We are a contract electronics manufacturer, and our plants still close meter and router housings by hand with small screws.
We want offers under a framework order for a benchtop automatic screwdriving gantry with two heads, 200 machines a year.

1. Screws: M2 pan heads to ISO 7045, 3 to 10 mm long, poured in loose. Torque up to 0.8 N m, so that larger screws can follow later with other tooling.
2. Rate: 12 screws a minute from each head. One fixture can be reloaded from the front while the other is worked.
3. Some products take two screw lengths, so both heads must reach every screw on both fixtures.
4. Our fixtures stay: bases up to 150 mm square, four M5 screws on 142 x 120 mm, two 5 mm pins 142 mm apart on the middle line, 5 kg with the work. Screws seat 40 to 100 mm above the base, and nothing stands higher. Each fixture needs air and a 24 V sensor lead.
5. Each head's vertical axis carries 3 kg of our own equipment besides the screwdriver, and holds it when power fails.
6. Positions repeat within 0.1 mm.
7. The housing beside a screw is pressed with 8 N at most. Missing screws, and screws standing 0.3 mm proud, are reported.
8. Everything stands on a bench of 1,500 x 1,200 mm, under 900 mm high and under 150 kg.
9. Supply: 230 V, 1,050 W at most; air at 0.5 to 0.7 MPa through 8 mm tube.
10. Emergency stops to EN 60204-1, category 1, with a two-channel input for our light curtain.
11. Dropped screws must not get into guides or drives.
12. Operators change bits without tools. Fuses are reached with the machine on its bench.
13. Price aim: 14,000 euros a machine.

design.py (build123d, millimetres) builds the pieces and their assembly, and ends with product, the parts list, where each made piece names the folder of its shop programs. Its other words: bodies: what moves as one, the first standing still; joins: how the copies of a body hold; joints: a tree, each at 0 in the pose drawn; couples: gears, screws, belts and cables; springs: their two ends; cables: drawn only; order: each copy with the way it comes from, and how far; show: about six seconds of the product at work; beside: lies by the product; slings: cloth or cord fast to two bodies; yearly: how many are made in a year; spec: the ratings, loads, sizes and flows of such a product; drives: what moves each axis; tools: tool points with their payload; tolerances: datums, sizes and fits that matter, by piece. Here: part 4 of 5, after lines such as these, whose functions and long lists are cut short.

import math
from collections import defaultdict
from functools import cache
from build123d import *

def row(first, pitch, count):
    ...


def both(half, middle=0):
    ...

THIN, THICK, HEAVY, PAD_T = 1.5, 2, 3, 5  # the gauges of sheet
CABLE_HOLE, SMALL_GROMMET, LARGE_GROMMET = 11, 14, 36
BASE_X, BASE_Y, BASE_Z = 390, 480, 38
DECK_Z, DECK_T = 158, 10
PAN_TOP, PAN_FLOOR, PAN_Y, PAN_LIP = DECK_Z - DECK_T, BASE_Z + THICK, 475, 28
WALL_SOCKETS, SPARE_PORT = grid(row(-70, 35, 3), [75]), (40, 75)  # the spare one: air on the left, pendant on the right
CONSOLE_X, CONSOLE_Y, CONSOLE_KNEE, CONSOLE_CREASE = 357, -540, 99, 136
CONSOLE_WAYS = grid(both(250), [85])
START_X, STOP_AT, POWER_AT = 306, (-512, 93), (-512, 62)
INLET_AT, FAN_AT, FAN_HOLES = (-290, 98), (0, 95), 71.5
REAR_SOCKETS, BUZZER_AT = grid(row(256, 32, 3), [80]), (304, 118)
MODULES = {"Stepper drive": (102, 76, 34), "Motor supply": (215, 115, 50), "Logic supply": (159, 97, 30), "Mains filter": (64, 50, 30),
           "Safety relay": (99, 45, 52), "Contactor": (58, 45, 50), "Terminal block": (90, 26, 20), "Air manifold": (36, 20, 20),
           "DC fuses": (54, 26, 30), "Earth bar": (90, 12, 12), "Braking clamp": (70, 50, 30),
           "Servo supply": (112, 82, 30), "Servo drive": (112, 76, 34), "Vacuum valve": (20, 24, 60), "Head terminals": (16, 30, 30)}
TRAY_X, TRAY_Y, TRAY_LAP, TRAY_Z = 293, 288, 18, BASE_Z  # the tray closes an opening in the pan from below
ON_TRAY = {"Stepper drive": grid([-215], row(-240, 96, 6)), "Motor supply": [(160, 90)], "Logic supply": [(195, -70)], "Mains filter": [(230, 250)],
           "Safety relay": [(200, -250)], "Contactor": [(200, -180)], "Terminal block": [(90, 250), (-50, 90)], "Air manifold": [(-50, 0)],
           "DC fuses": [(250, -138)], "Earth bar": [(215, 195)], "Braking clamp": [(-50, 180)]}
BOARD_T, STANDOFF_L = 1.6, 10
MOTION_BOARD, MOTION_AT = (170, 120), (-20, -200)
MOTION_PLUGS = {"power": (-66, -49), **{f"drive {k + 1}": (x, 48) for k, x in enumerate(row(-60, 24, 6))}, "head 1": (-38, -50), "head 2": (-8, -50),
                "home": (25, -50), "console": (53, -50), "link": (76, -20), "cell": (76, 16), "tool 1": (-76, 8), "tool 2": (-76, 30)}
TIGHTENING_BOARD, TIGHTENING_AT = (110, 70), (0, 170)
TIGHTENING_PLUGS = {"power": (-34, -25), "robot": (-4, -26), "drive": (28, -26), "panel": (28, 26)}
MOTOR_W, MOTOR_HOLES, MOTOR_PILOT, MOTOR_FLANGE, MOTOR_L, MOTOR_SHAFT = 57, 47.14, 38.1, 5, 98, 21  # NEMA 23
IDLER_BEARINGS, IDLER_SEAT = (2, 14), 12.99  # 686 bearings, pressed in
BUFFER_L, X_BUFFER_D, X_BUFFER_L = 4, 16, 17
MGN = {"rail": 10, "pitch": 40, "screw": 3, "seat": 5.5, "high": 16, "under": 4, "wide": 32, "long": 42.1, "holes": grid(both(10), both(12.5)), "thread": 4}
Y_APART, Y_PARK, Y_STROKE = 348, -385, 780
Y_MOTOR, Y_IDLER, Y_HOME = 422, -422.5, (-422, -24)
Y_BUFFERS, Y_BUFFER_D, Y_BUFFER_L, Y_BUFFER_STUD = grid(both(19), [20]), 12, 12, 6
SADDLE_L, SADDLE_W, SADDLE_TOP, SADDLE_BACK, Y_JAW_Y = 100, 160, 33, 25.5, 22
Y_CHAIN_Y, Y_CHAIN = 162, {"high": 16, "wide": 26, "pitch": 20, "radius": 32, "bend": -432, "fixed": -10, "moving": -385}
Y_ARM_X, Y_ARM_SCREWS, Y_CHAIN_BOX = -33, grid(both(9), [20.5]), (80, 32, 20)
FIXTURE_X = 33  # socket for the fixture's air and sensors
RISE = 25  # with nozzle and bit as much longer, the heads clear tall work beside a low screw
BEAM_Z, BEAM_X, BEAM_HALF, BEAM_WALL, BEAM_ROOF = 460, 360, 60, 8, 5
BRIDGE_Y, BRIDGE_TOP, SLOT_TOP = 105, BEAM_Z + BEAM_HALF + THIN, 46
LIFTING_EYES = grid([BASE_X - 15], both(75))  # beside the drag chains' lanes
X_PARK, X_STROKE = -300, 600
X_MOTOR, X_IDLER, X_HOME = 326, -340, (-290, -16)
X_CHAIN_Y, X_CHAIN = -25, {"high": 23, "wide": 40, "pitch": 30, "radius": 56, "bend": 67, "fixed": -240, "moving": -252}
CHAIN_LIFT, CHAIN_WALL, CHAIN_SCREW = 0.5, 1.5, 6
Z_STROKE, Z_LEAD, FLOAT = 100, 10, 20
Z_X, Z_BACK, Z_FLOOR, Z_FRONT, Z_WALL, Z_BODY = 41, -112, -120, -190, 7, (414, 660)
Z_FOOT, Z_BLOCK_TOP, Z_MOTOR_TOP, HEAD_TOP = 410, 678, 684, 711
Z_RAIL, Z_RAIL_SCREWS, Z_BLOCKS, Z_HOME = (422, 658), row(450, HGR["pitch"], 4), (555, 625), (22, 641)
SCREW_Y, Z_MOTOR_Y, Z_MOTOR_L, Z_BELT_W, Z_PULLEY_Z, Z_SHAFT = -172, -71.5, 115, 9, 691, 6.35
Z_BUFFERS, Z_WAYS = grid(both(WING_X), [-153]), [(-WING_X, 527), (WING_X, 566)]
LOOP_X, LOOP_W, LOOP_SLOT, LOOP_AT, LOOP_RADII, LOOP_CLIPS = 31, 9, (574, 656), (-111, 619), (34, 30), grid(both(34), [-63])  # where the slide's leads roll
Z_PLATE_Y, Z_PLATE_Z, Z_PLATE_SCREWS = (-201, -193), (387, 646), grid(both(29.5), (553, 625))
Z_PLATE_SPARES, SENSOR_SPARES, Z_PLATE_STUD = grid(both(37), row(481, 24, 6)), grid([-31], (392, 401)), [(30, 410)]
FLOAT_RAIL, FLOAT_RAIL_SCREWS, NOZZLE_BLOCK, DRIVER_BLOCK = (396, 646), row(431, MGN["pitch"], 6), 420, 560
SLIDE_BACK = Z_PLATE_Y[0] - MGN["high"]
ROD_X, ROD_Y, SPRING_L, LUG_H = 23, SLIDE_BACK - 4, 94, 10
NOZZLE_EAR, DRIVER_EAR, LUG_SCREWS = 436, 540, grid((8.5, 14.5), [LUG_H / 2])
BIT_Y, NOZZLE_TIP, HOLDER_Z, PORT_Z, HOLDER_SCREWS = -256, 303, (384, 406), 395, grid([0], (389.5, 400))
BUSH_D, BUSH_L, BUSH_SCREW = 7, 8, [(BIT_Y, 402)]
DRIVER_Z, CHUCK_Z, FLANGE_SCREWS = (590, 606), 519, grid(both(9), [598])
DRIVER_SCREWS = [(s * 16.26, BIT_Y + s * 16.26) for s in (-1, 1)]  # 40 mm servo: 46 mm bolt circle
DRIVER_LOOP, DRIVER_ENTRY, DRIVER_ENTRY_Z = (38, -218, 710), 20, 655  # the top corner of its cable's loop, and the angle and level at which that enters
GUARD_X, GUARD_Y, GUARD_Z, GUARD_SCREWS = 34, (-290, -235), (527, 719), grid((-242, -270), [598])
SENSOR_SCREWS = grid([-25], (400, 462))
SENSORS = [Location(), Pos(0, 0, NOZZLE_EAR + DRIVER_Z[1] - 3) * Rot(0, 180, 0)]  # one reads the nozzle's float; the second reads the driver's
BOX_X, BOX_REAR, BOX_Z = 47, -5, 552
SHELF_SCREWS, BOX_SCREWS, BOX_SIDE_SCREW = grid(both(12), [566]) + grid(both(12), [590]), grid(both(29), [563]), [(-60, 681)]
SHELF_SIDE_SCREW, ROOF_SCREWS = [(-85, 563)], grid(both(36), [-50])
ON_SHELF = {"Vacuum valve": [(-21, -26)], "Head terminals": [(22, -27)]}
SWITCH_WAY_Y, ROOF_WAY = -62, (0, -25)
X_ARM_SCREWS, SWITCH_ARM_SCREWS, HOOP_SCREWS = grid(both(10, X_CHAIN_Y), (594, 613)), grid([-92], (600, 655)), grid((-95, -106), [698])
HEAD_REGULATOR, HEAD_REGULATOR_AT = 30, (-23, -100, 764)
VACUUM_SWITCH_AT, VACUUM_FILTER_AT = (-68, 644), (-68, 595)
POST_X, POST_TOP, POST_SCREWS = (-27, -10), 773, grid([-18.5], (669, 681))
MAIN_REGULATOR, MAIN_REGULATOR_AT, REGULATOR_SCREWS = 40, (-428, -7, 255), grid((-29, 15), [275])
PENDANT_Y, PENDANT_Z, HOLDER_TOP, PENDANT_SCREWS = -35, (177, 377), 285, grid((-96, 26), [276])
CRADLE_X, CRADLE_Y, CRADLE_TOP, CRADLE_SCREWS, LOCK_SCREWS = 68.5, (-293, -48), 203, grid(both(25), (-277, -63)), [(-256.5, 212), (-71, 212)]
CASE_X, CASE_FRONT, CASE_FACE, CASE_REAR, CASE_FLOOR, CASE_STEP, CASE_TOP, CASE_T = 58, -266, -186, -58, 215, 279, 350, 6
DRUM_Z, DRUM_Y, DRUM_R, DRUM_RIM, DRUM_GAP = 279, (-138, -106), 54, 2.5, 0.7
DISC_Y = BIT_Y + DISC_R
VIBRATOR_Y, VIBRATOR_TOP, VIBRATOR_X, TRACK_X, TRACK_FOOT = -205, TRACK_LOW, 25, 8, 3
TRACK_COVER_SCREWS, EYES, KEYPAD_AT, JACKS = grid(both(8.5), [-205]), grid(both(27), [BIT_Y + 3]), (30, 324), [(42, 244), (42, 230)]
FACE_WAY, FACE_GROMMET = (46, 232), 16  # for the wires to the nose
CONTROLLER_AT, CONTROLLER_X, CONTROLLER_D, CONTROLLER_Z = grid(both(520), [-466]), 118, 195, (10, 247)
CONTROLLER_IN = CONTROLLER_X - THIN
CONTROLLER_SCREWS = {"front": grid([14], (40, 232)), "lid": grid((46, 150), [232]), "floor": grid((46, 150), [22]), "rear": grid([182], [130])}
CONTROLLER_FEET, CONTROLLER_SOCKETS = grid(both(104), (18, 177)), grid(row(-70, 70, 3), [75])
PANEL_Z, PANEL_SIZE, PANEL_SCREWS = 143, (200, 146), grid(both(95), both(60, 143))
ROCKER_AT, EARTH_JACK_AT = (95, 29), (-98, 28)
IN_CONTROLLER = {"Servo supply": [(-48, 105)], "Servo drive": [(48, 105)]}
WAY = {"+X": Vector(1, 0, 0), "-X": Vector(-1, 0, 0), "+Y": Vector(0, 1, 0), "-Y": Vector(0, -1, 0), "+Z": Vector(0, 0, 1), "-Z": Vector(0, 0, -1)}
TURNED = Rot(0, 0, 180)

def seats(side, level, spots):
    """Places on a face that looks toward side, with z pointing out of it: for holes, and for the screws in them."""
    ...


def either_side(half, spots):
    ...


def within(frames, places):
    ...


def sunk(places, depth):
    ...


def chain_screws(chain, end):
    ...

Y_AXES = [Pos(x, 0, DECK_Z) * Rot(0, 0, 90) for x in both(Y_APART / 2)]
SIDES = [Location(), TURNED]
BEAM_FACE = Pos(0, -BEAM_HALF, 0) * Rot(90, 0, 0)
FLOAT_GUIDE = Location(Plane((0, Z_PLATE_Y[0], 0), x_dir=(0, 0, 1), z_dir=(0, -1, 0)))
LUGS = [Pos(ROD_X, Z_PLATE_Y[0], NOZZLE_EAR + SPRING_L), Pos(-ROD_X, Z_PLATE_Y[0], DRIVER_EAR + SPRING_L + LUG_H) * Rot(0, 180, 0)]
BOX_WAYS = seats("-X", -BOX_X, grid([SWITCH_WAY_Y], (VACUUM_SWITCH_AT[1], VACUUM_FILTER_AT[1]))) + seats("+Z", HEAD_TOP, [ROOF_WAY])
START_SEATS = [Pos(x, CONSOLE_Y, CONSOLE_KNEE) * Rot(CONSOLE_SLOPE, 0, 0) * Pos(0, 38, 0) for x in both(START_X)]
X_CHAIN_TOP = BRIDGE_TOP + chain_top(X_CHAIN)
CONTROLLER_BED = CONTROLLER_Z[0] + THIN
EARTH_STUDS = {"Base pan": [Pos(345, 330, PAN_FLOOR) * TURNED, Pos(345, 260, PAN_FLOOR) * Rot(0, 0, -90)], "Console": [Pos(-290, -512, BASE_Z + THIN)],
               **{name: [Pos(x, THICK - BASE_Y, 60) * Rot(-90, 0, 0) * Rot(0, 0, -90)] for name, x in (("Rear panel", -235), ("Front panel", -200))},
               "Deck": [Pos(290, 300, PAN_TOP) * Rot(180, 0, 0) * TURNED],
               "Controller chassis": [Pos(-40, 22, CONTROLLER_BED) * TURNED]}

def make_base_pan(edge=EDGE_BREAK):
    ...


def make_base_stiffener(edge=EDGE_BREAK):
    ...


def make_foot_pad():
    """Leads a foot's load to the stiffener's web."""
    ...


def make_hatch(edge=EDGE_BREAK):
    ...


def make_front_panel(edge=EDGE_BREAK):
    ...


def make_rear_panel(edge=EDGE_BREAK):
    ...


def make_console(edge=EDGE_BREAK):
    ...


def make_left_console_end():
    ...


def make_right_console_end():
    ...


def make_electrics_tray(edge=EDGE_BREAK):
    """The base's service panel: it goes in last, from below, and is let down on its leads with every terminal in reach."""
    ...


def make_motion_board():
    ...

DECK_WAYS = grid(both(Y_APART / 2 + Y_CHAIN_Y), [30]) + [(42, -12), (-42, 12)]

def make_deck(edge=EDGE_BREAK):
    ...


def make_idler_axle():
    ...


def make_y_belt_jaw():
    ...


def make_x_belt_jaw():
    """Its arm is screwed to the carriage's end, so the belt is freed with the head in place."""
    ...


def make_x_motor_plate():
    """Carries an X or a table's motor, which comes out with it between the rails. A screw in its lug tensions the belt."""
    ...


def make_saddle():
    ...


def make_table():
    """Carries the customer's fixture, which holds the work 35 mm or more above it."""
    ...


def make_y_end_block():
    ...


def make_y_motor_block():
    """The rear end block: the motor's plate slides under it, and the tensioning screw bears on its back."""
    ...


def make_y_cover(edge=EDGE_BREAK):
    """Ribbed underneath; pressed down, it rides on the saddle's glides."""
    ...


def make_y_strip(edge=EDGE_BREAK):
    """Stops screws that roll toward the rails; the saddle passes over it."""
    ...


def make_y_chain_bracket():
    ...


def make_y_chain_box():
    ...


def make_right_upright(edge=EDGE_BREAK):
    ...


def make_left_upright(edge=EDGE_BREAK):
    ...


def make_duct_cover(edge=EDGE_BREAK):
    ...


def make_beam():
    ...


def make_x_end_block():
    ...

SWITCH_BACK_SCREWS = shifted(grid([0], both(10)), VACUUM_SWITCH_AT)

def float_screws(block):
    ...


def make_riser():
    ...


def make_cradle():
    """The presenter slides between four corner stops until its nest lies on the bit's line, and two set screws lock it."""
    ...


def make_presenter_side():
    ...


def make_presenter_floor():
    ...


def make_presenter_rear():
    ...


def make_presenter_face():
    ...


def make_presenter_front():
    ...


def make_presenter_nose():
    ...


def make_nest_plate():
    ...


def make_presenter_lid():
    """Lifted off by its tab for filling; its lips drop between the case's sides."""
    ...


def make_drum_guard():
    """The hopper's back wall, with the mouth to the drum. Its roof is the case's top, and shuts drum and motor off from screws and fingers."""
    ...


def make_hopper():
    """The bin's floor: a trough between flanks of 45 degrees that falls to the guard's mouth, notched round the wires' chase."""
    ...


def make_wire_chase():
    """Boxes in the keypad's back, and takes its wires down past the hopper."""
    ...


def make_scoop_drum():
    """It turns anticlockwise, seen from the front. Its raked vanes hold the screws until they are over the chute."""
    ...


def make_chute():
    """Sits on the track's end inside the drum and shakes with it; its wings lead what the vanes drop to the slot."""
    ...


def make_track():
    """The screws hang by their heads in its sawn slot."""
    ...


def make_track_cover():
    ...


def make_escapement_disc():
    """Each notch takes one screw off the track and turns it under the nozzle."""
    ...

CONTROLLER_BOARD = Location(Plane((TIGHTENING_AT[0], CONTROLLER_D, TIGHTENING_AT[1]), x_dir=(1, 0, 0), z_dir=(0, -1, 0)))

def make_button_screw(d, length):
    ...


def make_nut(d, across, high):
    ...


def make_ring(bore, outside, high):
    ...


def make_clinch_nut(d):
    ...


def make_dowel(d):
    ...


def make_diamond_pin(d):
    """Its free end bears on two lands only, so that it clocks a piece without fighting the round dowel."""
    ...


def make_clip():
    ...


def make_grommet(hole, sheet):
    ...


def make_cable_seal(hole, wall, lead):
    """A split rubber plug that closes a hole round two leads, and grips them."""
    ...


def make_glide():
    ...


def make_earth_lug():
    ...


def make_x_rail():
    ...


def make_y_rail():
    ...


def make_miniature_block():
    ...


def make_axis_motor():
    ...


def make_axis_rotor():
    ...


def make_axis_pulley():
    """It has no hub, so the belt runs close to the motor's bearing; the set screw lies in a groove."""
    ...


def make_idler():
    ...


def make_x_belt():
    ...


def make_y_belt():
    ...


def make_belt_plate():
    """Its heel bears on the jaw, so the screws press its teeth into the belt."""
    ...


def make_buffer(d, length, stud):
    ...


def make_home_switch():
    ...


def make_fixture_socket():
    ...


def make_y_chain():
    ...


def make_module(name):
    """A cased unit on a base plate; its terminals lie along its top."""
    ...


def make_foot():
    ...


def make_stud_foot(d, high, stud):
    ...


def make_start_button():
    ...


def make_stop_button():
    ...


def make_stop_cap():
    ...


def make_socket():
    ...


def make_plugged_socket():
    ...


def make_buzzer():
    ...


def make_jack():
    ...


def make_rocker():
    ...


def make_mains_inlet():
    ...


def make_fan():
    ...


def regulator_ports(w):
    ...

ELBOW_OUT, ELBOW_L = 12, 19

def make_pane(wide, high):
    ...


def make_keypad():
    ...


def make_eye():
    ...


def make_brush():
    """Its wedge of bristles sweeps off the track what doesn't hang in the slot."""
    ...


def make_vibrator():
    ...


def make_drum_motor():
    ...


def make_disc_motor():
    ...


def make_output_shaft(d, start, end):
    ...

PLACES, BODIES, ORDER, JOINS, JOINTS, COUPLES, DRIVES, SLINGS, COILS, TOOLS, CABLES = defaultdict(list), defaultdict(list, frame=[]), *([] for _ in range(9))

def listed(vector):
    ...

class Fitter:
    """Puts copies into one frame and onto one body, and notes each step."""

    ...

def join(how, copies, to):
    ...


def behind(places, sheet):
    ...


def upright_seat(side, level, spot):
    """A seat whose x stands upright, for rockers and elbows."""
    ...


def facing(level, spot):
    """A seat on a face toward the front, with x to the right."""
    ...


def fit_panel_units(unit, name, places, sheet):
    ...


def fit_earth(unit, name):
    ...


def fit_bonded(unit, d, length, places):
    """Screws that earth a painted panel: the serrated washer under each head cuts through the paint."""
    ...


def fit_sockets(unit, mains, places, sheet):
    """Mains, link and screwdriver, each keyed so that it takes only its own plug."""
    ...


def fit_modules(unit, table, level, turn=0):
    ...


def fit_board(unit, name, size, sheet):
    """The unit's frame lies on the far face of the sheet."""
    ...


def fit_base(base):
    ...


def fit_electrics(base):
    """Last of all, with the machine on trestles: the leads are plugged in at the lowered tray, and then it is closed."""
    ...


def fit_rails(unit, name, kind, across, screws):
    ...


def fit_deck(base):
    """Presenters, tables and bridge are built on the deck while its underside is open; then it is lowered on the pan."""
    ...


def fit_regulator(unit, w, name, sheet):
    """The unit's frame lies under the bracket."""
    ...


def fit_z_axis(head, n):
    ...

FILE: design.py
def fit_head_box(head, n):
    left = head.sheet("Left head side", "-X", 30)
    head.sheet("Right head side", "+X", 30)
    head.screw("Button screw M3x6", either_side(BOX_X, BOX_SIDE_SCREW + SHELF_SIDE_SCREW))
    cover, = head.put("Head cover", way="+Y", travel=120)
    head.screw("Button screw M3x6", seats("+Y", BOX_REAR, BOX_SCREWS) + seats("+Z", HEAD_TOP, ROOF_SCREWS))
    join("snap", head.screw("Head grommet", BOX_WAYS[:-1], travel=15), left)
    join("snap", head.screw("Head grommet", BOX_WAYS[-1:], travel=15), cover)
    hoop = head.aside()
    hoop.put("Regulator hoop")
    regulator = hoop.at(Pos(*HEAD_REGULATOR_AT))
    fit_regulator(regulator, HEAD_REGULATOR, "Head regulator", THICK)
    regulator.screw("Gauge", regulator_ports(HEAD_REGULATOR)["gauge"])
    head.bring(hoop, f"regulator {n}", travel=60)
    head.screw("Button screw M3x6", either_side(BOX_X + THICK, HOOP_SCREWS))
    head.put("Hose post", way="-Y", travel=90)
    head.screw("Button screw M3x16", seats("-Y", Z_FRONT - THIN - 8, POST_SCREWS))
    arm = head.aside()
    arm.put("Switch bracket")
    seat = facing(Z_BACK, VACUUM_SWITCH_AT)
    arm.step([arm.copy("Vacuum switch", seat), arm.copy("Vacuum display", seat * Pos(0, 2.5, 30))], "-Y", 40)
    arm.screw("Button screw M3x6", seats("+Y", Z_BACK + THIN, SWITCH_BACK_SCREWS))
    fit_panel_units(arm, "Vacuum filter", [facing(Z_BACK, VACUUM_FILTER_AT)], THIN)
    head.bring(arm, f"vacuum switch {n}", "-X", 60)
    head.screw("Button screw M3x6", seats("-X", -BOX_X - THIN, SWITCH_ARM_SCREWS))
    head.sheet("X chain bracket", "+X", 40)
    head.screw("Button screw M3x6", seats("+X", BOX_X + THIN, X_ARM_SCREWS))
    lane = head.at(Pos(-X_PARK, X_CHAIN_Y, BRIDGE_TOP))
    SLINGS.append([*lane.on("frame").put("X chain", way="+X", travel=60), "frame", head.body])
    lane.on("frame").screw("Button screw M3x8", seats("+Z", CHAIN_LIFT + CHAIN_WALL, chain_screws(X_CHAIN, "fixed")))
    lane.screw("Button screw M3x6", seats("+Z", CHAIN_LIFT + CHAIN_WALL + 2 * X_CHAIN["radius"], chain_screws(X_CHAIN, "moving")))


def fit_float(plate, slide, side, ear, spring, lug):
    slide.put("Spring rod", [Pos(side * ROD_X, ROD_Y, ear)])
    copy, = plate.put(spring, [Pos(side * ROD_X, ROD_Y, ear)])
    COILS.append({"copy": copy, "from": [slide.body, slide.point(side * ROD_X, ROD_Y, ear)], "to": [plate.body, plate.point(side * ROD_X, ROD_Y, ear + SPRING_L)]})
    plate.put("Spring lug", [lug], travel=20)
    plate.screw("Cap screw M3x12", within([lug], seats("-Y", -6, LUG_SCREWS)))
    slide.put("Stop nut", [Pos(side * ROD_X, ROD_Y, ear + SPRING_L + LUG_H)], travel=20)


def fit_tool(plate, n):
    face, = plate.put("Z plate", way="-Y", travel=60)
    TOOLS.append({"on": face, "at": plate.point(0, BIT_Y, DRIVER_BLOCK), "payload_kg": 3})  # the Z axis's rating, on top of the driver and nozzle
    plate.screw("Cap screw M4x12", seats("-Y", Z_PLATE_Y[0] + 4.4, Z_PLATE_SCREWS))
    fit_rails(plate.at(FLOAT_GUIDE), "Float rail", MGN, [0], FLOAT_RAIL_SCREWS)
    plate.put("Depth sensor", SENSORS, "-Y", 40)  # the screw's height over the work is the difference of their readings
    plate.screw("Cap screw M3x8", within(SENSORS, seats("-Y", Z_PLATE_Y[0] - 3, SENSOR_SCREWS)))
    plate.screw("Cap screw M4x8", seats("-Y", Z_PLATE_Y[0], Z_PLATE_STUD))
    for seal, way in zip(("Slide seal", "Driver cable seal"), Z_WAYS):
        join("press", plate.put(seal, [facing(Z_PLATE_Y[0], way)], "-Y", 20), face)
    floats = [plate.joint(f"{name} {n}", "slide", (0, SLIDE_BACK, z), "+Z", [0, FLOAT]) for name, z in (("driver", DRIVER_BLOCK), ("nozzle", NOZZLE_BLOCK))]
    for slide, z in zip(floats, (DRIVER_BLOCK, NOZZLE_BLOCK)):
        slide.at(FLOAT_GUIDE).put("Miniature block", [Pos(z, 0)], "-X", z - 370)
    driver, nozzle = floats

    group = nozzle.aside()
    group.put("Nozzle holder")
    group.put("Bit bush", [Pos(0, BIT_Y, HOLDER_Z[1])], travel=30)
    group.screw("Set screw M3x4", seats("+X", BUSH_D / 2 - 0.01 + 4, BUSH_SCREW))
    tip, = group.put("Nozzle", [Pos(0, BIT_Y, HOLDER_Z[0])], "-Z", 20)
    group.put("Nozzle elbow", [upright_seat("-X", -9, (BIT_Y, PORT_Z))], "-X", 20)
    group.put("Nozzle slide", way="+Y", travel=20)
    group.screw("Flat screw M3x16", seats("+Y", SLIDE_BACK, HOLDER_SCREWS))
    nozzle.bring(group, f"nozzle {n}", "-Y", 40)
    nozzle.screw("Cap screw M3x8", sunk(float_screws(NOZZLE_BLOCK), 3.5))
    fit_float(plate, nozzle, 1, NOZZLE_EAR, "Nozzle spring", LUGS[0])
    TOOLS.append({"on": tip, "at": plate.point(0, BIT_Y, NOZZLE_TIP), "payload_kg": 0.1})

    group = driver.aside()
    group.put("Driver flange")
    group.put("Driver slide", way="+Y", travel=20)
    group.screw("Flat screw M4x16", seats("+Y", SLIDE_BACK, FLANGE_SCREWS))
    driver.bring(group, f"driver mount {n}", "-Y", 40)
    driver.screw("Cap screw M3x8", sunk(float_screws(DRIVER_BLOCK), 3.5))
    fit_float(plate, driver, -1, DRIVER_EAR, "Driver spring", LUGS[1])
    group = driver.at(Pos(0, BIT_Y)).aside()
    spindle = group.joint(f"spindle {n}", "hinge", (0, 0, CHUCK_Z), "-Z")
    parts = group.step([group.copy("Driver"), spindle.copy("Driver spindle")])
    DRIVES.append({"joint": spindle.body, "by": parts, "rated": 0.9, "peak": 1.5, "speed": 6000})
    join("snap", spindle.put("Bit", way="-Z", travel=30), parts[1])
    driver.bring(group, f"driver {n}", travel=330)
    driver.screw("Cap screw M4x16", seats("+Z", DRIVER_Z[1] + 6, DRIVER_SCREWS), travel=120)
    driver.put("Driver cover", way="-Y", travel=80)
    driver.screw("Button screw M3x6", either_side(GUARD_X, GUARD_SCREWS))


def fit_uprights(base):
    group = base.aside()
    group.put("Regulator bracket")
    fit_regulator(group.at(Pos(*MAIN_REGULATOR_AT)), MAIN_REGULATOR, "Main regulator", THICK)
    base.bring(group, "air inlet", "-X", 60)
    base.screw("Button screw M4x8", seats("-X", -BASE_X - THICK, REGULATOR_SCREWS), travel=12)
    holder, = base.put("Pendant holder", way="+X", travel=40)
    base.screw("Button screw M4x8", seats("+X", BASE_X + THICK, PENDANT_SCREWS))
    join("rests", base.put("Pendant"), holder)  # hangs in the loop and lifts out
    base.at(Pos(0, 0, RISE)).screw("Lifting eye", within(SIDES, [Pos(*spot, BRIDGE_TOP) for spot in LIFTING_EYES]), travel=30)


def fit_controller(bench, n):
    case = bench.aside()

    def fasten(face, *names):
        for name in names:
            places = seats(face, CONTROLLER_X * WAY[face].X, CONTROLLER_SCREWS[name])
            fit_bonded(case, 3, 6, places) if name in ("floor", "lid") else case.screw("Button screw M3x6", places)

    chassis = case.sheet("Controller chassis")
    fit_earth(case, "Controller chassis")
    case.put("Controller foot", seats("+Z", CONTROLLER_Z[0], CONTROLLER_FEET), "-Z", 20)
    fit_modules(case, IN_CONTROLLER, CONTROLLER_BED, 90)
    fit_board(case.at(CONTROLLER_BOARD), "Tightening board", TIGHTENING_BOARD, chassis)
    fit_sockets(case, "Controller inlet", seats("+Y", CONTROLLER_D, CONTROLLER_SOCKETS), THIN)
    case.put("Controller side", [Pos(-CONTROLLER_X, 0)], "-X")
    fasten("-X", "floor", "rear")
    front = case.aside()
    sheet = front.sheet("Controller front")
    seat = facing(1, (0, PANEL_Z))
    panel, *glass = front.step([front.copy("Touch panel", seat), front.copy("Panel glass", seat), front.copy("Panel screen", seat * Pos(0, 1.5, 9))], "-Y", 50)
    join("glue", glass, panel)  # one bought unit, bonded by its maker
    front.screw("Button screw M3x6", seats("+Y", 1 + THIN, PANEL_SCREWS))
    join("snap", front.screw("Rocker switch", [upright_seat("-Y", 1, ROCKER_AT)]), sheet)
    jack = seats("-Y", 1, [EARTH_JACK_AT])
    front.screw("Earth jack", jack)
    front.screw("Jack lock washer", behind(jack, THIN), travel=20)  # bites through the paint, and earths the front
    front.screw("Jack nut", behind(jack, THIN + 0.8), travel=20)
    case.bring(front, f"controller front {n}", "-Y", 60)
    case.sheet("Controller lid", travel=40)
    fasten("-X", "front", "lid")
    case.put("Controller side", [Pos(CONTROLLER_IN, 0)], "+X")
    fasten("+X", *CONTROLLER_SCREWS)
    bench.bring(case, f"controller {n}", travel=260)


TABLES, CARRIAGES = ("table 1", "table 2"), ("x 1", "x 2")
BENCH = Fitter()
HEADS = [BENCH.at(side * Pos(X_PARK, 0, RISE)).on(name) for side, name in zip(SIDES, CARRIAGES)]
CONTROLLERS = [BENCH.at(Pos(*spot)) for spot in CONTROLLER_AT]


def fit_all():
    fit_base(BENCH)
    fit_deck(BENCH)
    for n, head in enumerate(HEADS, 1):
        slide = fit_z_axis(head, n)
        fit_head_box(head, n)
        fit_tool(slide, n)
    fit_uprights(BENCH)
    fit_electrics(BENCH)
    for n, bench in enumerate(CONTROLLERS, 1):
        fit_controller(bench, n)


fit_all()


# ---------------------------------------------------------------- cables and air
# Rails
#   230 V 4.6 A   inlet and fuse > filter > rocker on the console > mains terminals
#   earth         inlet > its own screw in the pan > earth bar on the tray > mains terminals, console, front and rear panel, deck and both wall sockets;
#                 from there by each controller's three-core cord to its chassis and front; serrated washers bond its sides and lid, and the hatches
#   24 V 6 A      logic supply > DC terminals > a fuse each for motion board, safety relay, fan, brakes and, through the safety relay, the presenters
#   48 V 12.5 A   contactor > motor supply > DC terminals > six stepper drives, 2 A each from the rail at the peak, which the motion board allows only three at once, and the braking clamp, which holds it under 56 V
#   48 V 3 A      contactor > wall socket > each controller's inlet, rocker and supply > servo drive; its 24 V feeds board and touch panel
# Who drives or reads what
#   table, X and Z motors   one stepper drive each, by a motor cable and an encoder cable; step, direction and enable from the motion board, 1,600 steps a turn on the belts and 400 on Z
#   drive alarms            six closed contacts in series, fed through a resistor on the motion board: when one opens, it halts every axis
#   Z brakes                their drive's brake output, fed with 24 V, by two cores of the Z motor cable
#   screwdrivers            the controller's servo drive, by a hybrid cable to the head terminals and a drag-chain cable from there:
#                           3 x 0.34 mm2 for the phases, 6 x 0.08 mm2 for the encoder, and a screen
#   controllers             the motion board's tool plugs: start and program out; busy, pass and fail back
#   home switches           the motion board: table and X by their own leads, Z by the head terminals and the head's signal cable
#   valve, vacuum switch, both depth sensors   the motion board, by the head terminals and the head's signal cable
#   stop buttons, guard socket   two channels into the safety relay. At once it cuts the presenters and has the motion board brake the axes;
#                           0.3 s later it drops the contactor, so the stepper drives and the controllers lose power and the brakes close
#   reset button            the safety relay
#   start buttons, buzzer, fixtures, presenters, pendant, signal sockets   the motion board's console, cell and link plugs
#   drum motor, vibrator, screw eyes   the presenter's control module behind its keypad; the disc motor and its index sensor likewise, by one eight-core lead
#   air                     main regulator > manifold > fixtures, and each head's regulator > valve and ejector > filter > switch and nozzle.
#                           A fixture's socket is shut until its plug is in

MAINS, MOTOR_CABLE, POWER, SIGNAL, LEAD, WIRE = (6, "black rubber"), (6, "black rubber"), (5, "black rubber"), (4, "grey plastic"), (3, "grey plastic"), (1.5, "grey plastic")
TWIN = both(0.8)  # the two wires of a pair
EARTH, DRIVER_CABLE, AIR = (3, "#9ab420 plastic"), (5, "black rubber"), (4, "clear")
LOW, MID, HIGH = 113, 120, 127  # the levels at which signals, motor cables and mains cross the tray
PLUG_H, PLUG_OUT, PLUG_IN = 8, 24, 14


def on(unit, *points):
    """Corners of a cable's way on the unit's body; a fourth number is that corner's radius."""
    return [(unit.body, Vector(unit.point(*point[:3])), *point[3:]) for point in points]


def lay(kind, *stretches):
    """A cable from corner to corner, bent at three diameters."""
    (d, finish), way = kind, [corner for stretch in stretches for corner in stretch]
    legs = [(b[1] - a[1]).normalized() for a, b in zip(way, way[1:])]
    through = [(*way[0][:2], legs[0])]
    for (body, corner, *radius), before, after in zip(way[1:], legs, legs[1:]):
        back = max(radius + [3 * d]) * math.tan(math.radians(before.get_angle(after)) / 2)
        through += [(body, corner - before * back, before), (body, corner + after * back, after)]
    through.append((*way[-1][:2], legs[-1]))
    apart = through[:1] + [b for a, b in zip(through, through[1:]) if (b[1] - a[1]).length > 0.2]
    CABLES.append({"d": d, "finish": finish, "through": [[body, listed(point), listed(heading)] for body, point, heading in apart]})


def terminal(name, along, k=0):
    """A place on the terminal row of a unit on the tray."""
    (x, y), (_, wide, high) = ON_TRAY[name][k], MODULES[name]
    return x + along, y + wide / 2 - 5, TRAY_Z + high


def plug(name, along=0):
    return MOTION_AT[0] + MOTION_PLUGS[name][0] + along, MOTION_AT[1] + MOTION_PLUGS[name][1], TRAY_Z - THICK + STANDOFF_L + BOARD_T + PLUG_H


def lug(unit, name, k, reach):
    """The straight way into an earth lug."""
    return on(unit.at(EARTH_STUDS[name][k]), (16 + reach, 0, 3.3), (16, 0, 3.3))


def over(start, level, *spots):
    """Up from a terminal and across the tray, along y first and then along x."""
    way = [start, (*start[:2], level)]
    for x, y in spots:
        if min(abs(x - way[-1][0]), abs(y - way[-1][1])) > 38:
            way.append((way[-1][0], y, level))
        way.append((x, y, level))
    return on(BENCH, *way)


def link(kind, start, end, level):
    lay(kind, over(start, level, end[:2]), on(BENCH, end))


def to_wall(kind, start, level, side, spot):
    y, z = spot
    lay(kind, over(start, level, (side * 330, y)), on(BENCH, (side * 345, y, z), (side * (BASE_X - PLUG_IN), y, z)))


def into_console(start, level, side, lane):
    """Through the front stiffener and the front panel; returns the way and the x at which it arrives."""
    x = side * CONSOLE_WAYS[1][0] + lane
    return over(start, level, (x, -310)) + on(BENCH, (x, -420, CONSOLE_WAYS[1][1]), (x, -474, CONSOLE_WAYS[1][1])), x


def wire_base():
    inlet_x, inlet_y = -INLET_AT[0], BASE_Y - 28
    lay(MAINS, over(terminal("Mains filter", 20), LOW, (inlet_x, 340)), on(BENCH, (inlet_x, inlet_y, LOW)))
    lay(EARTH, on(BENCH, (inlet_x, inlet_y, 85), (inlet_x, 330, 85)), lug(BENCH, "Base pan", 0, 39))
    lay(EARTH, lug(BENCH, "Base pan", 1, 48)[::-1], over(terminal("Earth bar", 36), 95, (345, 196))[::-1])
    lay(EARTH, over(terminal("Earth bar", 12), LOW, (235, 340)), lug(BENCH.at(TURNED), "Rear panel", 0, 37))
    lay(EARTH, over(terminal("Earth bar", -36), LOW, (179, -310), (-200, -310)), lug(BENCH, "Front panel", 0, 37))
    lay(EARTH, over(terminal("Earth bar", 0), PAN_TOP - 3.3), lug(BENCH, "Deck", 0, 59))
    link(EARTH, terminal("Earth bar", -12), terminal("Terminal block", 24), LOW)
    way, x = into_console(terminal("Earth bar", -24), LOW, -1, 14)
    lay(EARTH, way, on(BENCH, (x, *POWER_AT[:1], 85)), lug(BENCH, "Console", 0, 38))
    for start, lane in ((terminal("Mains filter", -20), -10), (terminal("Terminal block", 36), -3)):
        way, x = into_console(start, HIGH, -1, lane)
        lay(MAINS, way, on(BENCH, (x, POWER_AT[0], POWER_AT[1] + lane / 2 + 5), (17 - CONSOLE_X, POWER_AT[0], POWER_AT[1] + lane / 4 + 2)))
    link(MAINS, terminal("Terminal block", 12), terminal("Logic supply", 60), HIGH)
    link(MAINS, terminal("Terminal block", -12), terminal("Contactor", -18), HIGH)
    link(MAINS, terminal("Contactor", 0), terminal("Motor supply", 90), HIGH)
    link(MAINS, terminal("Motor supply", -90), terminal("Terminal block", 38, 1), HIGH)
    link(POWER, terminal("Terminal block", 6, 1), terminal("Braking clamp", 6), MID)
    link(POWER, terminal("Logic supply", -60), terminal("Terminal block", 30, 1), MID)
    link(POWER, terminal("Terminal block", 22, 1), terminal("DC fuses", -20), MID)
    link(SIGNAL, terminal("DC fuses", -13), plug("power"), LOW)
    link(SIGNAL, terminal("DC fuses", -7), terminal("Safety relay", -40), MID + 2)
    link(SIGNAL, terminal("DC fuses", 20), terminal("Safety relay", -34), MID + 2)
    for k in (4, 5):
        link(LEAD, terminal("DC fuses", 5), terminal("Stepper drive", 24, k), LOW)
    way, x = into_console(terminal("Safety relay", 22), MID + 2, 1, -6)
    lay(LEAD, way, on(BENCH, (x, POWER_AT[0], 80), (x + 30, *POWER_AT), (CONSOLE_X - 26, *POWER_AT)))
    link(LEAD, terminal("Safety relay", 40), terminal("Contactor", 20), MID)
    link(LEAD, terminal("Safety relay", -28), plug("console", 6), MID)
    for v in TWIN:
        lay(WIRE, over(terminal("DC fuses", v - 1), LOW, (35 + v, 340)), on(BENCH, (35 + v, BASE_Y - THICK - 25, FAN_AT[1] + 28)))
    for k in range(6):
        link(POWER, terminal("Terminal block", -40 + 6 * k, 1), terminal("Stepper drive", -36, k), MID)
        link(SIGNAL, plug(f"drive {k + 1}"), terminal("Stepper drive", 36, k), LOW)
    for side, seat in zip((-1, 1), START_SEATS):
        way, x = into_console(terminal("Safety relay", 8 * side), MID + 2, side, 4)
        lay(SIGNAL, way, on(BENCH, (x, *STOP_AT), (side * (CONSOLE_X - 30), *STOP_AT)))
        way, x = into_console(plug("console", 2 * side), LOW, side, 10)
        lay(LEAD, way, on(BENCH.at(seat), (x - side * START_X, -2, -38), (0, 0, -38), (0, 0, -26)))
    for (x, z), start, depth in zip(REAR_SOCKETS + [BUZZER_AT], (terminal("Safety relay", 15), plug("link"), plug("link"), plug("console")), (PLUG_IN, PLUG_IN, PLUG_IN, 28)):
        lay(LEAD, over(start, LOW, (-x, 330)), on(BENCH, (-x, 410, z), (-x, BASE_Y - depth, z)))

    y, z = SPARE_PORT
    to_wall(SIGNAL, plug("link"), LOW, 1, (y, z))
    lay(SIGNAL, on(BENCH, (BASE_X + PLUG_OUT, y, z), (BASE_X + 40, y, z), (BASE_X + 40, y, 125), (BASE_X + 20, PENDANT_Y, 160), (BASE_X + 20, PENDANT_Y, PENDANT_Z[0])))
    to_wall(AIR, terminal("Air manifold", -14), LOW, -1, (y, z))
    port = BENCH.at(Pos(*MAIN_REGULATOR_AT) * regulator_ports(MAIN_REGULATOR)["elbow"][0]).point(0, 0, ELBOW_OUT)
    lay(AIR, on(BENCH, (*port[:2], port[2] - ELBOW_L), (*port[:2], 150), (port[0], y, z), (-BASE_X - PLUG_OUT, y, z)))


def in_chain(unit, sizes, across, inward):
    """The two corners that make a drag chain's bend, for a cable that lies so far from the middle of its links."""
    # The bend rolls along with the chain; its corners stand on the frame
    r, low = sizes["radius"] - inward, CHAIN_LIFT + sizes["high"] / 2 + inward
    x = sizes["bend"] + math.copysign(r, sizes["bend"] - sizes["fixed"])
    return on(unit, (x, across, low, r), (x, across, low + 2 * r, r))


def wire_table(k, axis, side):
    x = axis.point(0, 0, 0)[0]
    for kind, along, z in ((MOTOR_CABLE, -12, MID), (POWER, 12, 72)):
        lay(kind, over(terminal("Stepper drive", along, k), MID, (x + along, 300)), on(BENCH, (x + along, 360, z), (x + along, Y_MOTOR - MOTOR_W / 2, z)))
    switch = axis.at(Pos(*Y_HOME))
    lay(LEAD, over(plug("home", 3 * k), LOW, switch.point(28, 0, 0)[:2]), on(switch, (28, 0, 7), (14, 0, 7)))
    lane, low = axis.at(Pos(0, side * Y_CHAIN_Y)), CHAIN_LIFT + Y_CHAIN["high"] / 2
    for kind, start, v in ((SIGNAL, plug("cell", 2 * side), -2.2), (AIR, terminal("Air manifold", 7 * k - 7), 2.2)):
        hole, socket = lane.point(DECK_WAYS[0][1] + 2, v, 0), Y_PARK + FIXTURE_X + v
        lay(kind, over(start, LOW, hole[:2]), on(lane, (DECK_WAYS[0][1] + 2, v, low)), in_chain(lane, Y_CHAIN, v, 0),
            on(lane.on(TABLES[k]), (socket, v, low + 2 * Y_CHAIN["radius"]), (socket, v, 28), (socket, -side * 45, Y_ARM_SCREWS[0][1]), (socket, side * (SADDLE_W / 2 + 10 - Y_CHAIN_Y), Y_ARM_SCREWS[0][1])))


def up_the_duct(side, start, level, x, y):
    """From a terminal in the base to the top of the groove in the upright at which a head parks."""
    foot = side.point(x, y, 0)
    return over(start, level, (foot[0] * 0.85, foot[1]), foot[:2]) + on(side, (x, y, 425))


def wire_bridge(n, side, head, driver_socket):
    inner, outer = -BEAM_X - 5.5, -BEAM_X - 14.5
    for kind, along, y, z in ((MOTOR_CABLE, -12, -59, 448), (POWER, 12, -65, 456)):  # the other head's X motor stands at this end
        lay(kind, up_the_duct(side, terminal("Stepper drive", along, 4 - n), MID, outer, y)[:-1], on(side, (outer, y, z), (outer, -22, z), (-X_MOTOR - MOTOR_W / 2, -22, z)))
    switch = side.at(Pos(0, 0, BEAM_Z) * BEAM_FACE * Pos(*X_HOME))
    lay(LEAD, up_the_duct(side, plug("home", -3 * n), LOW, outer, -70), on(side, (outer, -47, BEAM_Z + X_HOME[1])), on(switch, (28, 0, -13), (28, 0, 7), (14, 0, 7)))

    lane, low = side.at(Pos(0, X_CHAIN_Y, BRIDGE_TOP)), CHAIN_LIFT + X_CHAIN["high"] / 2

    def to_head(way, y, z, across, inward):
        """Into the beam over the motor, up through its roof, and round the chain."""
        x = way[-1][1].dot(Vector(side.way("+X")))
        return way + on(side, (x, y, z), (-283, y, z)) + on(lane, (-283, across, low + inward)) + in_chain(lane, X_CHAIN, across, inward)

    upper, lower = (X_CHAIN_TOP - X_CHAIN["high"] / 2 + v for v in (4, -4))
    motor_back, (tx, ty), top = Z_MOTOR_Y + MOTOR_W / 2, ON_SHELF["Head terminals"][0], BOX_Z + THICK + MODULES["Head terminals"][2]
    lay(MOTOR_CABLE, to_head(up_the_duct(side, terminal("Stepper drive", -12, 3 + n), MID, inner, -59), -14, 497, 7, 4), on(head, (5, -18, lower), (5, motor_back, lower)))
    lay(POWER, to_head(up_the_duct(side, terminal("Stepper drive", 12, 3 + n), MID, inner, -65), -20, 497, 7, -4), on(head, (-4, -18, upper), (-4, -18, 590), (-4, motor_back, 590)))
    lay(POWER, to_head(up_the_duct(side, plug(f"head {n}"), LOW, inner, -71), -25.3, 497, 0, 4), on(head, (tx + 3, -25, lower), (tx + 3, -25, top)))
    foot = side.point(inner, -78, 0)
    way = on(BENCH, driver_socket, (foot[0] * 0.88, *driver_socket[1:]), (foot[0] * 0.88, foot[1], MID), (*foot[:2], MID))
    lay(MOTOR_CABLE, to_head(way + on(side, (inner, -78, 425)), -30.9, 497, -5, 4), on(head, (tx + 3, -31, lower), (tx + 3, -31, top)))
    x, y, z = HEAD_REGULATOR_AT
    inlet = z - 0.83 * HEAD_REGULATOR
    lay(AIR, to_head(up_the_duct(side, terminal("Air manifold", 7 * n), LOW, outer, -77), -25, 503, 0, -4),
        on(head, (2.2, -25, upper), (2.2, -25, inlet), (x, -50, inlet), (x, y + HEAD_REGULATOR / 2 + 4, inlet)))


def wire_head(n, head):
    slide, driver, nozzle = (head.on(f"{name} {n}") for name in ("z", "driver", "nozzle"))
    (tx, ty), top = ON_SHELF["Head terminals"][0], BOX_Z + THICK + MODULES["Head terminals"][2]
    (vx, vy), valve_top = ON_SHELF["Vacuum valve"][0], BOX_Z + THICK + MODULES["Vacuum valve"][2]
    (sx, switch_z), filter_z, neck = VACUUM_SWITCH_AT, VACUUM_FILTER_AT[1], Z_BACK + 12
    x, y, z = HEAD_REGULATOR_AT
    x, z = x + HEAD_REGULATOR / 2 + ELBOW_OUT, z - 0.47 * HEAD_REGULATOR - ELBOW_L
    lay(AIR, on(head, (x, y, z), (x, y, HEAD_TOP + 7), (-2.2, -25, HEAD_TOP + 12), (-2.2, -25, 680), (vx, vy, 645), (vx, vy, valve_top)))
    for v in TWIN:
        lay(WIRE, on(head, (tx - 4, v - 14, top), (tx - 4, v - 14, 626), (vx, v - 17, 626), (vx, v - 17, valve_top)))
    for v in row(-1.6, 1.6, 3):
        z = switch_z + 2
        lay(WIRE, on(head, (tx - 4, v - 36, top), (tx - 4, v - 36, z), (v - 37, v - 36, z), (v - 37, SWITCH_WAY_Y + v, z), (sx + v, SWITCH_WAY_Y + v, z), (sx + v, Z_BACK, z)))
    lay(AIR, on(head, (vx - 6, vy - 6, valve_top), (vx - 6, vy - 6, 630), (-38, SWITCH_WAY_Y - 3, 630), (-38, SWITCH_WAY_Y - 3, filter_z), (sx + 3, SWITCH_WAY_Y - 3, filter_z), (sx + 3, neck, filter_z)))
    lay(AIR, on(head, (sx, neck, filter_z + 4), (sx, -82, filter_z + 4), (sx, -82, switch_z - 2), (sx, Z_BACK, switch_z - 2)))

    shelf = BOX_Z + THICK + 3

    def loop(side, inner, out_y):
        """From its clip on the shelf up beside the motor, in a rolling bend through the Z body's floor, down behind the carriage, and out through the plate."""
        (y, z), r, (way_x, way_z) = LOOP_AT, LOOP_RADII[inner], Z_WAYS[side > 0]
        fixed_x, moving_x = side * (32 if inner else 36), way_x + side * (1.85 if inner else -2.2 if side > 0 else -1.85)
        bend = math.hypot(2 * r, fixed_x - moving_x) / 2
        return (on(head, (fixed_x, y + r, shelf), (fixed_x, y + r, z + r, bend))
                + on(slide, (moving_x, y - r, z + r, bend), (moving_x, y - r, way_z), (moving_x, out_y, way_z)))

    elbow_x, sensor_x, sensor_y, entry = -9 - ELBOW_OUT, SENSOR_SCREWS[0][0], Z_PLATE_Y[0] - 11, ty - MODULES["Head terminals"][1] / 2
    lay(AIR, on(head, (sx - 3, neck, filter_z), (sx - 3, SWITCH_WAY_Y + 3, filter_z), (-34.5, SWITCH_WAY_Y + 3, filter_z), (-36, -49, shelf)), loop(-1, False, Z_PLATE_Y[0] - 25),
        on(slide, (elbow_x, BIT_Y, Z_WAYS[0][1] - 12)), on(nozzle, (elbow_x, BIT_Y, PORT_Z + ELBOW_L)))
    lay(LEAD, on(head, (tx - 5, entry, shelf), (tx - 5, -52, shelf), (-32, -52, shelf)), loop(-1, True, sensor_y), on(slide, (sensor_x, sensor_y, 452)))
    lay(LEAD, on(head, (tx + 6.5, entry, shelf), (tx + 6.5, -46, shelf), (36, -55, shelf)), loop(1, False, sensor_y), on(slide, (-sensor_x, sensor_y, SENSORS[1].position.Z - 452)))
    (x, y, z), bend = DRIVER_LOOP, 5 * DRIVER_CABLE[0]
    lay(DRIVER_CABLE, on(head, (tx + 2.5, entry, shelf), (tx + 2.5, -47.5, shelf), (32, -56.5, shelf)), loop(1, True, y), on(slide, (x, y, DRIVER_Z[0]), (x, y, z, bend)),
        on(driver.at(Pos(0, BIT_Y) * Rot(0, 0, DRIVER_ENTRY)), (0, 35, z, bend), (0, 35, DRIVER_ENTRY_Z), (0, 19, DRIVER_ENTRY_Z)))  # the loop lets the driver float
    low = LOOP_SLOT[0] + 8
    lay(LEAD, on(head, (tx + 4, -39, top), (tx + 4, -39, 595), (41, -52, 595), (41, -84, low), (LOOP_X, -100, low), (LOOP_X, Z_FLOOR - 5, low),
                 (Z_HOME[0], Z_FLOOR - 5, 605), (Z_HOME[0], Z_FLOOR - 5, Z_HOME[1] - 14)))

def wire_presenter(side):
    """From the keypad everything goes down the hopper's chase, and on under the hopper or through the face."""
    back, (way_x, way_y), (hole_x, hole_z) = CASE_FACE + 10, DECK_WAYS[2], FACE_WAY
    for (x, z), start, v in zip(JACKS, (terminal("Safety relay", -20), plug("cell")), (1.85, -1.85)):
        lay(LEAD, over(start, LOW, side.point(way_x, way_y + v, 0)[:2]), on(side, (way_x, way_y + v, z), (x, CASE_REAR + 5, z)))
        lay(LEAD, on(side, (x, CASE_REAR - 14, z), (x, -80, z), (x + v, -100, 229), (x + v, back + 10, 229), (x + v, back + 10, 331), (x + v, back, 331)))

    def forward(u, v):
        return on(side, (42 + u, back, 319 + v), (42 + u, back + 6.4 + v, 319 + v), (hole_x + u, back + 6.4 + v, hole_z - 1.5 - v), (hole_x + u, CASE_FACE - 4, hole_z - 1.5 - v))

    lay(SIGNAL, on(side, (24, back, 320), (24, back + 13, 320), (hole_x + 1, back + 13, hole_z + 4), (hole_x + 1, -225, hole_z + 4), (8, DISC_Y, hole_z + 4), (8, DISC_Y, CASE_STEP - 30)))
    for v in TWIN:
        lay(WIRE, on(side, (34 + v, back, 331), (34 + v, back + 10, 331), (34 + v, back + 10, 226), (34 + v, v - 80, 226), (0, v - 80, 226), (0, v - 80, DRUM_Z - 18.5)))
        lay(WIRE, forward(v - 1.6, 0.8), on(side, (44 + v, VIBRATOR_Y - v, 230), (19, VIBRATOR_Y - v, 230)))
        for (x, y), w in zip(EYES, (0.8, -0.8)):
            way = (1.5 * x, y + 12 + v)
            lay(WIRE, forward(v + 1.6, w), on(side, (47 + v, -225, 230.5 - w), (*way, 230.5 - w), (*way, CASE_STEP + 3.5), (x + math.copysign(6, x), y + 2 + v, CASE_STEP + 3.5)))


def wire_controller(case, side):
    """Its three sockets are mains, link and screwdriver. Returns where the screwdriver's cable comes into the base."""
    ports = WALL_SOCKETS[::side]
    for (x, z), (y, _), kind in zip(CONTROLLER_SOCKETS, ports, (MAINS, SIGNAL, MOTOR_CABLE)):
        start = case.point(x, CONTROLLER_D + PLUG_OUT, z)
        lay(kind, on(BENCH, start, (start[0], y, z), (side * (BASE_X + PLUG_OUT), y, z)))
    to_wall(MAINS, terminal("Contactor", 9 * side), HIGH, side, ports[0])
    to_wall(EARTH, terminal("Earth bar", 24 + 6 * side), LOW, side, (ports[0][0] + 5, ports[0][1]))
    to_wall(SIGNAL, plug("tool 1" if side < 0 else "tool 2"), LOW, side, ports[1])

    (mains, z), (talk, _), (tool, _) = CONTROLLER_SOCKETS
    wall, (rx, rz), board_y = CONTROLLER_D - PLUG_IN, ROCKER_AT, CONTROLLER_D - STANDOFF_L - BOARD_T - PLUG_H

    def top(name, along):
        (x, y), (_, wide, high) = IN_CONTROLLER[name][0], MODULES[name]
        return [(x - wide / 2 + 5, y + along, CONTROLLER_BED + high + lift) for lift in (0, 22)]

    def board(name):
        return [(u + TIGHTENING_AT[0], board_y - out, v + TIGHTENING_AT[1]) for u, v in [TIGHTENING_PLUGS[name]] for out in (0, 24)]

    lay(POWER, on(case, (mains, wall, z), (mains, 120, z), (100, 120, z), (100, 60, rz + 3), (rx, 18, rz + 2)))
    lay(POWER, on(case, (rx, 18, rz - 2), (rx, 42, rz - 2), (rx, 52, 66), *top("Servo supply", -44)[::-1]))
    x, low = EARTH_JACK_AT
    lay(EARTH, on(case, (mains - 4, wall, z), (mains - 4, 160, z), (x, 140, z), (x, 50, low), (x, 15, low)))
    lay(EARTH, on(case, (mains + 4, wall, z), (mains + 4, 160, z), (-76, 120, 55), (-76, 22, 55)), lug(case, "Controller chassis", 0, 20))
    lay(POWER, on(case, *top("Servo supply", -14), *top("Servo drive", -14)[::-1]))
    lay(SIGNAL, on(case, *top("Servo supply", 30), *board("power")[::-1]))
    lay(SIGNAL, on(case, *top("Servo drive", 20), *board("drive")[::-1]))
    lay(SIGNAL, on(case, (talk, wall, z), (talk, wall - 30, z), *board("robot")[::-1]))
    lay(SIGNAL, on(case, *board("panel")[:1], (TIGHTENING_PLUGS["panel"][0], 33, board("panel")[0][2])))
    lay(POWER, on(case, *top("Servo drive", 40), (tool, 145, z), (tool, wall, z)))
    return side * (BASE_X - PLUG_IN), *ports[2]


def wire_all():
    wire_base()
    for k, (place, side) in enumerate(zip(Y_AXES, (1, -1))):
        wire_table(k, BENCH.at(place), side)
    for n, (side, head, case, hand) in enumerate(zip(SIDES, HEADS, CONTROLLERS, (-1, 1)), 1):
        wire_bridge(n, BENCH.at(side * Pos(0, 0, RISE)), head, wire_controller(case, hand))
        wire_head(n, head)
        wire_presenter(BENCH.at(side))


wire_all()

if __name__ == "__main__":
    assembly = Compound(children=[
        *[place * make_base_pan() for place in PLACES["Base pan"]],  # Base pan
        *[place * make_clinch_nut(5) for place in PLACES["Clinch nut M5"]],  # Clinch nut M5
        *[place * make_clinch_nut(4) for place in PLACES["Clinch nut M4"]],  # Clinch nut M4
        *[place * make_base_stiffener() for place in PLACES["Base stiffener"]],  # Base stiffener
        *[place * make_foot_pad() for place in PLACES["Foot pad"]],  # Foot pad
        *[place * make_nut(10, 17, 8) for place in PLACES["Weld nut"]],  # Weld nut
        *[place * make_nut(10, 16, 5) for place in PLACES["Foot lock nut"]],  # Foot lock nut
        *[place * make_foot() for place in PLACES["Levelling foot"]],  # Levelling foot
        *[place * make_plugged_socket() for place in PLACES["Mains socket"]],  # Mains socket
        *[place * make_plugged_socket() for place in PLACES["Controller inlet"]],  # Controller inlet
        *[place * make_plugged_socket() for place in PLACES["Guard socket"]],  # Guard socket
        *[place * make_nut(16, 19, 3) for place in PLACES["Panel nut"]],  # Panel nut
        *[place * make_plugged_socket() for place in PLACES["Link socket"]],  # Link socket
        *[place * make_plugged_socket() for place in PLACES["Tool socket"]],  # Tool socket
        *[place * make_plugged_socket() for place in PLACES["Air bulkhead"]],  # Air bulkhead
        *[place * make_plugged_socket() for place in PLACES["Pendant socket"]],  # Pendant socket
        *[place * make_ring(4.3, 8, 0.8) for place in PLACES["Earth lock washer"]],  # Earth lock washer
        *[place * make_ring(3.2, 6, 0.6) for place in PLACES["Panel lock washer"]],  # Panel lock washer
        *[place * make_ring(8.4, 15, 0.8) for place in PLACES["Jack lock washer"]],  # Jack lock washer
        *[place * make_earth_lug() for place in PLACES["Earth lug"]],  # Earth lug
        *[place * make_button_screw(4, 6) for place in PLACES["Earth screw"]],  # Earth screw
        *[place * make_electrics_tray() for place in PLACES["Electrics tray"]],  # Electrics tray
        *[place * make_clinch_nut(3) for place in PLACES["Clinch nut M3"]],  # Clinch nut M3
        *[place * make_ring(3, 4.2, STANDOFF_L) for place in PLACES["Standoff"]],  # Standoff
        *[place * make_motion_board() for place in PLACES["Motion board"]],  # Motion board
        *[place * make_module("Stepper drive") for place in PLACES["Stepper drive"]],  # Stepper drive
        *[place * make_module("Motor supply") for place in PLACES["Motor supply"]],  # Motor supply
        *[place * make_module("Logic supply") for place in PLACES["Logic supply"]],  # Logic supply
        *[place * make_module("Mains filter") for place in PLACES["Mains filter"]],  # Mains filter
        *[place * make_module("Safety relay") for place in PLACES["Safety relay"]],  # Safety relay
        *[place * make_module("Contactor") for place in PLACES["Contactor"]],  # Contactor
        *[place * make_module("Terminal block") for place in PLACES["Terminal block"]],  # Terminal block
        *[place * make_module("Air manifold") for place in PLACES["Air manifold"]],  # Air manifold
        *[place * make_module("DC fuses") for place in PLACES["DC fuses"]],  # DC fuses
        *[place * make_module("Earth bar") for place in PLACES["Earth bar"]],  # Earth bar
        *[place * make_module("Braking clamp") for place in PLACES["Braking clamp"]],  # Braking clamp
        *[place * make_console() for place in PLACES["Console"]],  # Console
        *[place * make_left_console_end() for place in PLACES["Left console end"]],  # Left console end
        *[place * make_right_console_end() for place in PLACES["Right console end"]],  # Right console end
        *[place * make_start_button() for place in PLACES["Reset button"]],  # Reset button
        *[place * make_start_button() for place in PLACES["Start button"]],  # Start button
        *[place * make_stop_button() for place in PLACES["Stop button"]],  # Stop button
        *[place * make_stop_cap() for place in PLACES["Stop cap"]],  # Stop cap
        *[place * make_rocker() for place in PLACES["Rocker switch"]],  # Rocker switch
        *[place * make_front_panel() for place in PLACES["Front panel"]],  # Front panel
        *[place * make_grommet(LARGE_GROMMET, THICK) for place in PLACES["Console grommet"]],  # Console grommet
        *[place * make_rear_panel() for place in PLACES["Rear panel"]],  # Rear panel
        *[place * make_mains_inlet() for place in PLACES["Mains inlet"]],  # Mains inlet
        *[place * make_socket() for place in PLACES["Signal socket"]],  # Signal socket
        *[place * make_buzzer() for place in PLACES["Buzzer"]],  # Buzzer
        *[place * make_fan() for place in PLACES["Fan"]],  # Fan
        *[place * make_nut(4, 7, 3.2) for place in PLACES["Nut M4"]],  # Nut M4
        *[place * make_deck() for place in PLACES["Deck"]],  # Deck
        *[place * make_cable_seal(SMALL_GROMMET, DECK_T, 3) for place in PLACES["Deck seal"]],  # Deck seal
        *[place * make_axis_motor() for place in PLACES["Axis motor"]],  # Axis motor
        *[place * make_axis_rotor() for place in PLACES["Axis rotor"]],  # Axis rotor
        *[place * make_axis_pulley() for place in PLACES["Axis pulley"]],  # Axis pulley
        *[place * make_dowel(6) for place in PLACES["Dowel"]],  # Dowel
        *[place * make_dowel(4) for place in PLACES["Small dowel"]],  # Small dowel
        *[place * make_diamond_pin(6) for place in PLACES["Diamond pin"]],  # Diamond pin
        *[place * make_diamond_pin(4) for place in PLACES["Small diamond pin"]],  # Small diamond pin
        *[place * make_right_upright() for place in PLACES["Right upright"]],  # Right upright
        *[place * make_duct_cover() for place in PLACES["Duct cover"]],  # Duct cover
        *[place * make_left_upright() for place in PLACES["Left upright"]],  # Left upright
        *[place * make_x_end_block() for place in PLACES["X end block"]],  # X end block
        *[place * make_buffer(10, BUFFER_L, 4) for place in PLACES["Buffer"]],  # Buffer
        *[place * make_buffer(X_BUFFER_D, X_BUFFER_L, 8) for place in PLACES["X buffer"]],  # X buffer
        *[place * make_buffer(Y_BUFFER_D, Y_BUFFER_L, Y_BUFFER_STUD) for place in PLACES["Y buffer"]],  # Y buffer
        *[place * make_hatch() for place in PLACES["Hatch"]],  # Hatch
        *[place * make_riser() for place in PLACES["Riser"]],  # Riser
        *[place * make_cradle() for place in PLACES["Cradle"]],  # Cradle
        *[place * make_presenter_floor() for place in PLACES["Presenter floor"]],  # Presenter floor
        *[place * make_stud_foot(16, CASE_FLOOR - CRADLE_TOP, 4) for place in PLACES["Presenter foot"]],  # Presenter foot
        *[place * make_vibrator() for place in PLACES["Vibrator"]],  # Vibrator
        *[place * make_track() for place in PLACES["Track"]],  # Track
        *[place * make_presenter_front() for place in PLACES["Presenter front"]],  # Presenter front
        *[place * make_presenter_side() for place in PLACES["Presenter side"]],  # Presenter side
        *[place * make_disc_motor() for place in PLACES["Disc motor"]],  # Disc motor
        *[place * make_output_shaft(5, -10, 11) for place in PLACES["Disc shaft"]],  # Disc shaft
        *[place * make_escapement_disc() for place in PLACES["Escapement disc"]],  # Escapement disc
        *[place * make_presenter_nose() for place in PLACES["Presenter nose"]],  # Presenter nose
        *[place * make_eye() for place in PLACES["Screw eye"]],  # Screw eye
        *[place * make_track_cover() for place in PLACES["Track cover"]],  # Track cover
        *[place * make_nest_plate() for place in PLACES["Nest plate"]],  # Nest plate
        *[place * make_presenter_face() for place in PLACES["Presenter face"]],  # Presenter face
        *[place * make_keypad() for place in PLACES["Keypad"]],  # Keypad
        *[place * make_pane(27, 14) for place in PLACES["Counter window"]],  # Counter window
        *[place * make_brush() for place in PLACES["Brush"]],  # Brush
        *[place * make_hopper() for place in PLACES["Hopper"]],  # Hopper
        *[place * make_drum_guard() for place in PLACES["Drum guard"]],  # Drum guard
        *[place * make_wire_chase() for place in PLACES["Wire chase"]],  # Wire chase
        *[place * make_grommet(FACE_GROMMET, CASE_T) for place in PLACES["Presenter grommet"]],  # Presenter grommet
        *[place * make_chute() for place in PLACES["Chute"]],  # Chute
        *[place * make_presenter_rear() for place in PLACES["Presenter rear"]],  # Presenter rear
        *[place * make_jack() for place in PLACES["Jack"]],  # Jack
        *[place * make_drum_motor() for place in PLACES["Drum motor"]],  # Drum motor
        *[place * make_output_shaft(6, 21, 46) for place in PLACES["Drum shaft"]],  # Drum shaft
        *[place * make_scoop_drum() for place in PLACES["Scoop drum"]],  # Scoop drum
        *[place * make_presenter_lid() for place in PLACES["Presenter lid"]],  # Presenter lid
        *[place * make_y_rail() for place in PLACES["Y rail"]],  # Y rail
        *[place * make_home_switch() for place in PLACES["Home switch"]],  # Home switch
        *[place * make_idler_axle() for place in PLACES["Idler axle"]],  # Idler axle
        *[place * make_idler() for place in PLACES["Idler"]],  # Idler
        *[place * make_ring(8.3, 13, 5) for place in PLACES["Idler outer ring"]],  # Idler outer ring
        *[place * make_ring(6, 8.2, 5) for place in PLACES["Idler inner ring"]],  # Idler inner ring
        *[place * make_ring(6.1, 8, IDLER_BEARINGS[1] - IDLER_BEARINGS[0] - 5) for place in PLACES["Idler spacer"]],  # Idler spacer
        *[place * make_clip() for place in PLACES["Clip"]],  # Clip
        *[place * make_y_belt() for place in PLACES["Y belt"]],  # Y belt
        *[place * make_miniature_block() for place in PLACES["Miniature block"]],  # Miniature block
        *[place * make_y_belt_jaw() for place in PLACES["Y belt jaw"]],  # Y belt jaw
        *[place * make_belt_plate() for place in PLACES["Belt plate"]],  # Belt plate
        *[place * make_saddle() for place in PLACES["Saddle"]],  # Saddle
        *[place * make_glide() for place in PLACES["Glide"]],  # Glide
        *[place * make_y_end_block() for place in PLACES["Y end block"]],  # Y end block
        *[place * make_y_motor_block() for place in PLACES["Y motor block"]],  # Y motor block
        *[place * make_y_cover() for place in PLACES["Y cover"]],  # Y cover
        *[place * make_y_strip() for place in PLACES["Y strip"]],  # Y strip
        *[place * make_y_chain() for place in PLACES["Y chain"]],  # Y chain
        *[place * make_y_chain_bracket() for place in PLACES["Y chain bracket"]],  # Y chain bracket
        *[place * make_nut(3, 5.5, 2.4) for place in PLACES["Chain nut"]],  # Chain nut
        *[place * make_fixture_socket() for place in PLACES["Fixture socket"]],  # Fixture socket
        *[place * make_y_chain_box() for place in PLACES["Y chain box"]],  # Y chain box
        *[place * make_table() for place in PLACES["Table"]],  # Table
        *[place * make_beam() for place in PLACES["Beam"]],  # Beam
        *[place * make_x_motor_plate() for place in PLACES["X motor plate"]],  # X motor plate
        *[place * make_x_motor_plate() for place in PLACES["Y motor plate"]],  # Y motor plate
        *[place * make_x_rail() for place in PLACES["X rail"]],  # X rail
        *[place * make_x_belt() for place in PLACES["X belt"]],  # X belt
        *[place * make_x_belt_jaw() for place in PLACES["X belt jaw"]],  # X belt jaw
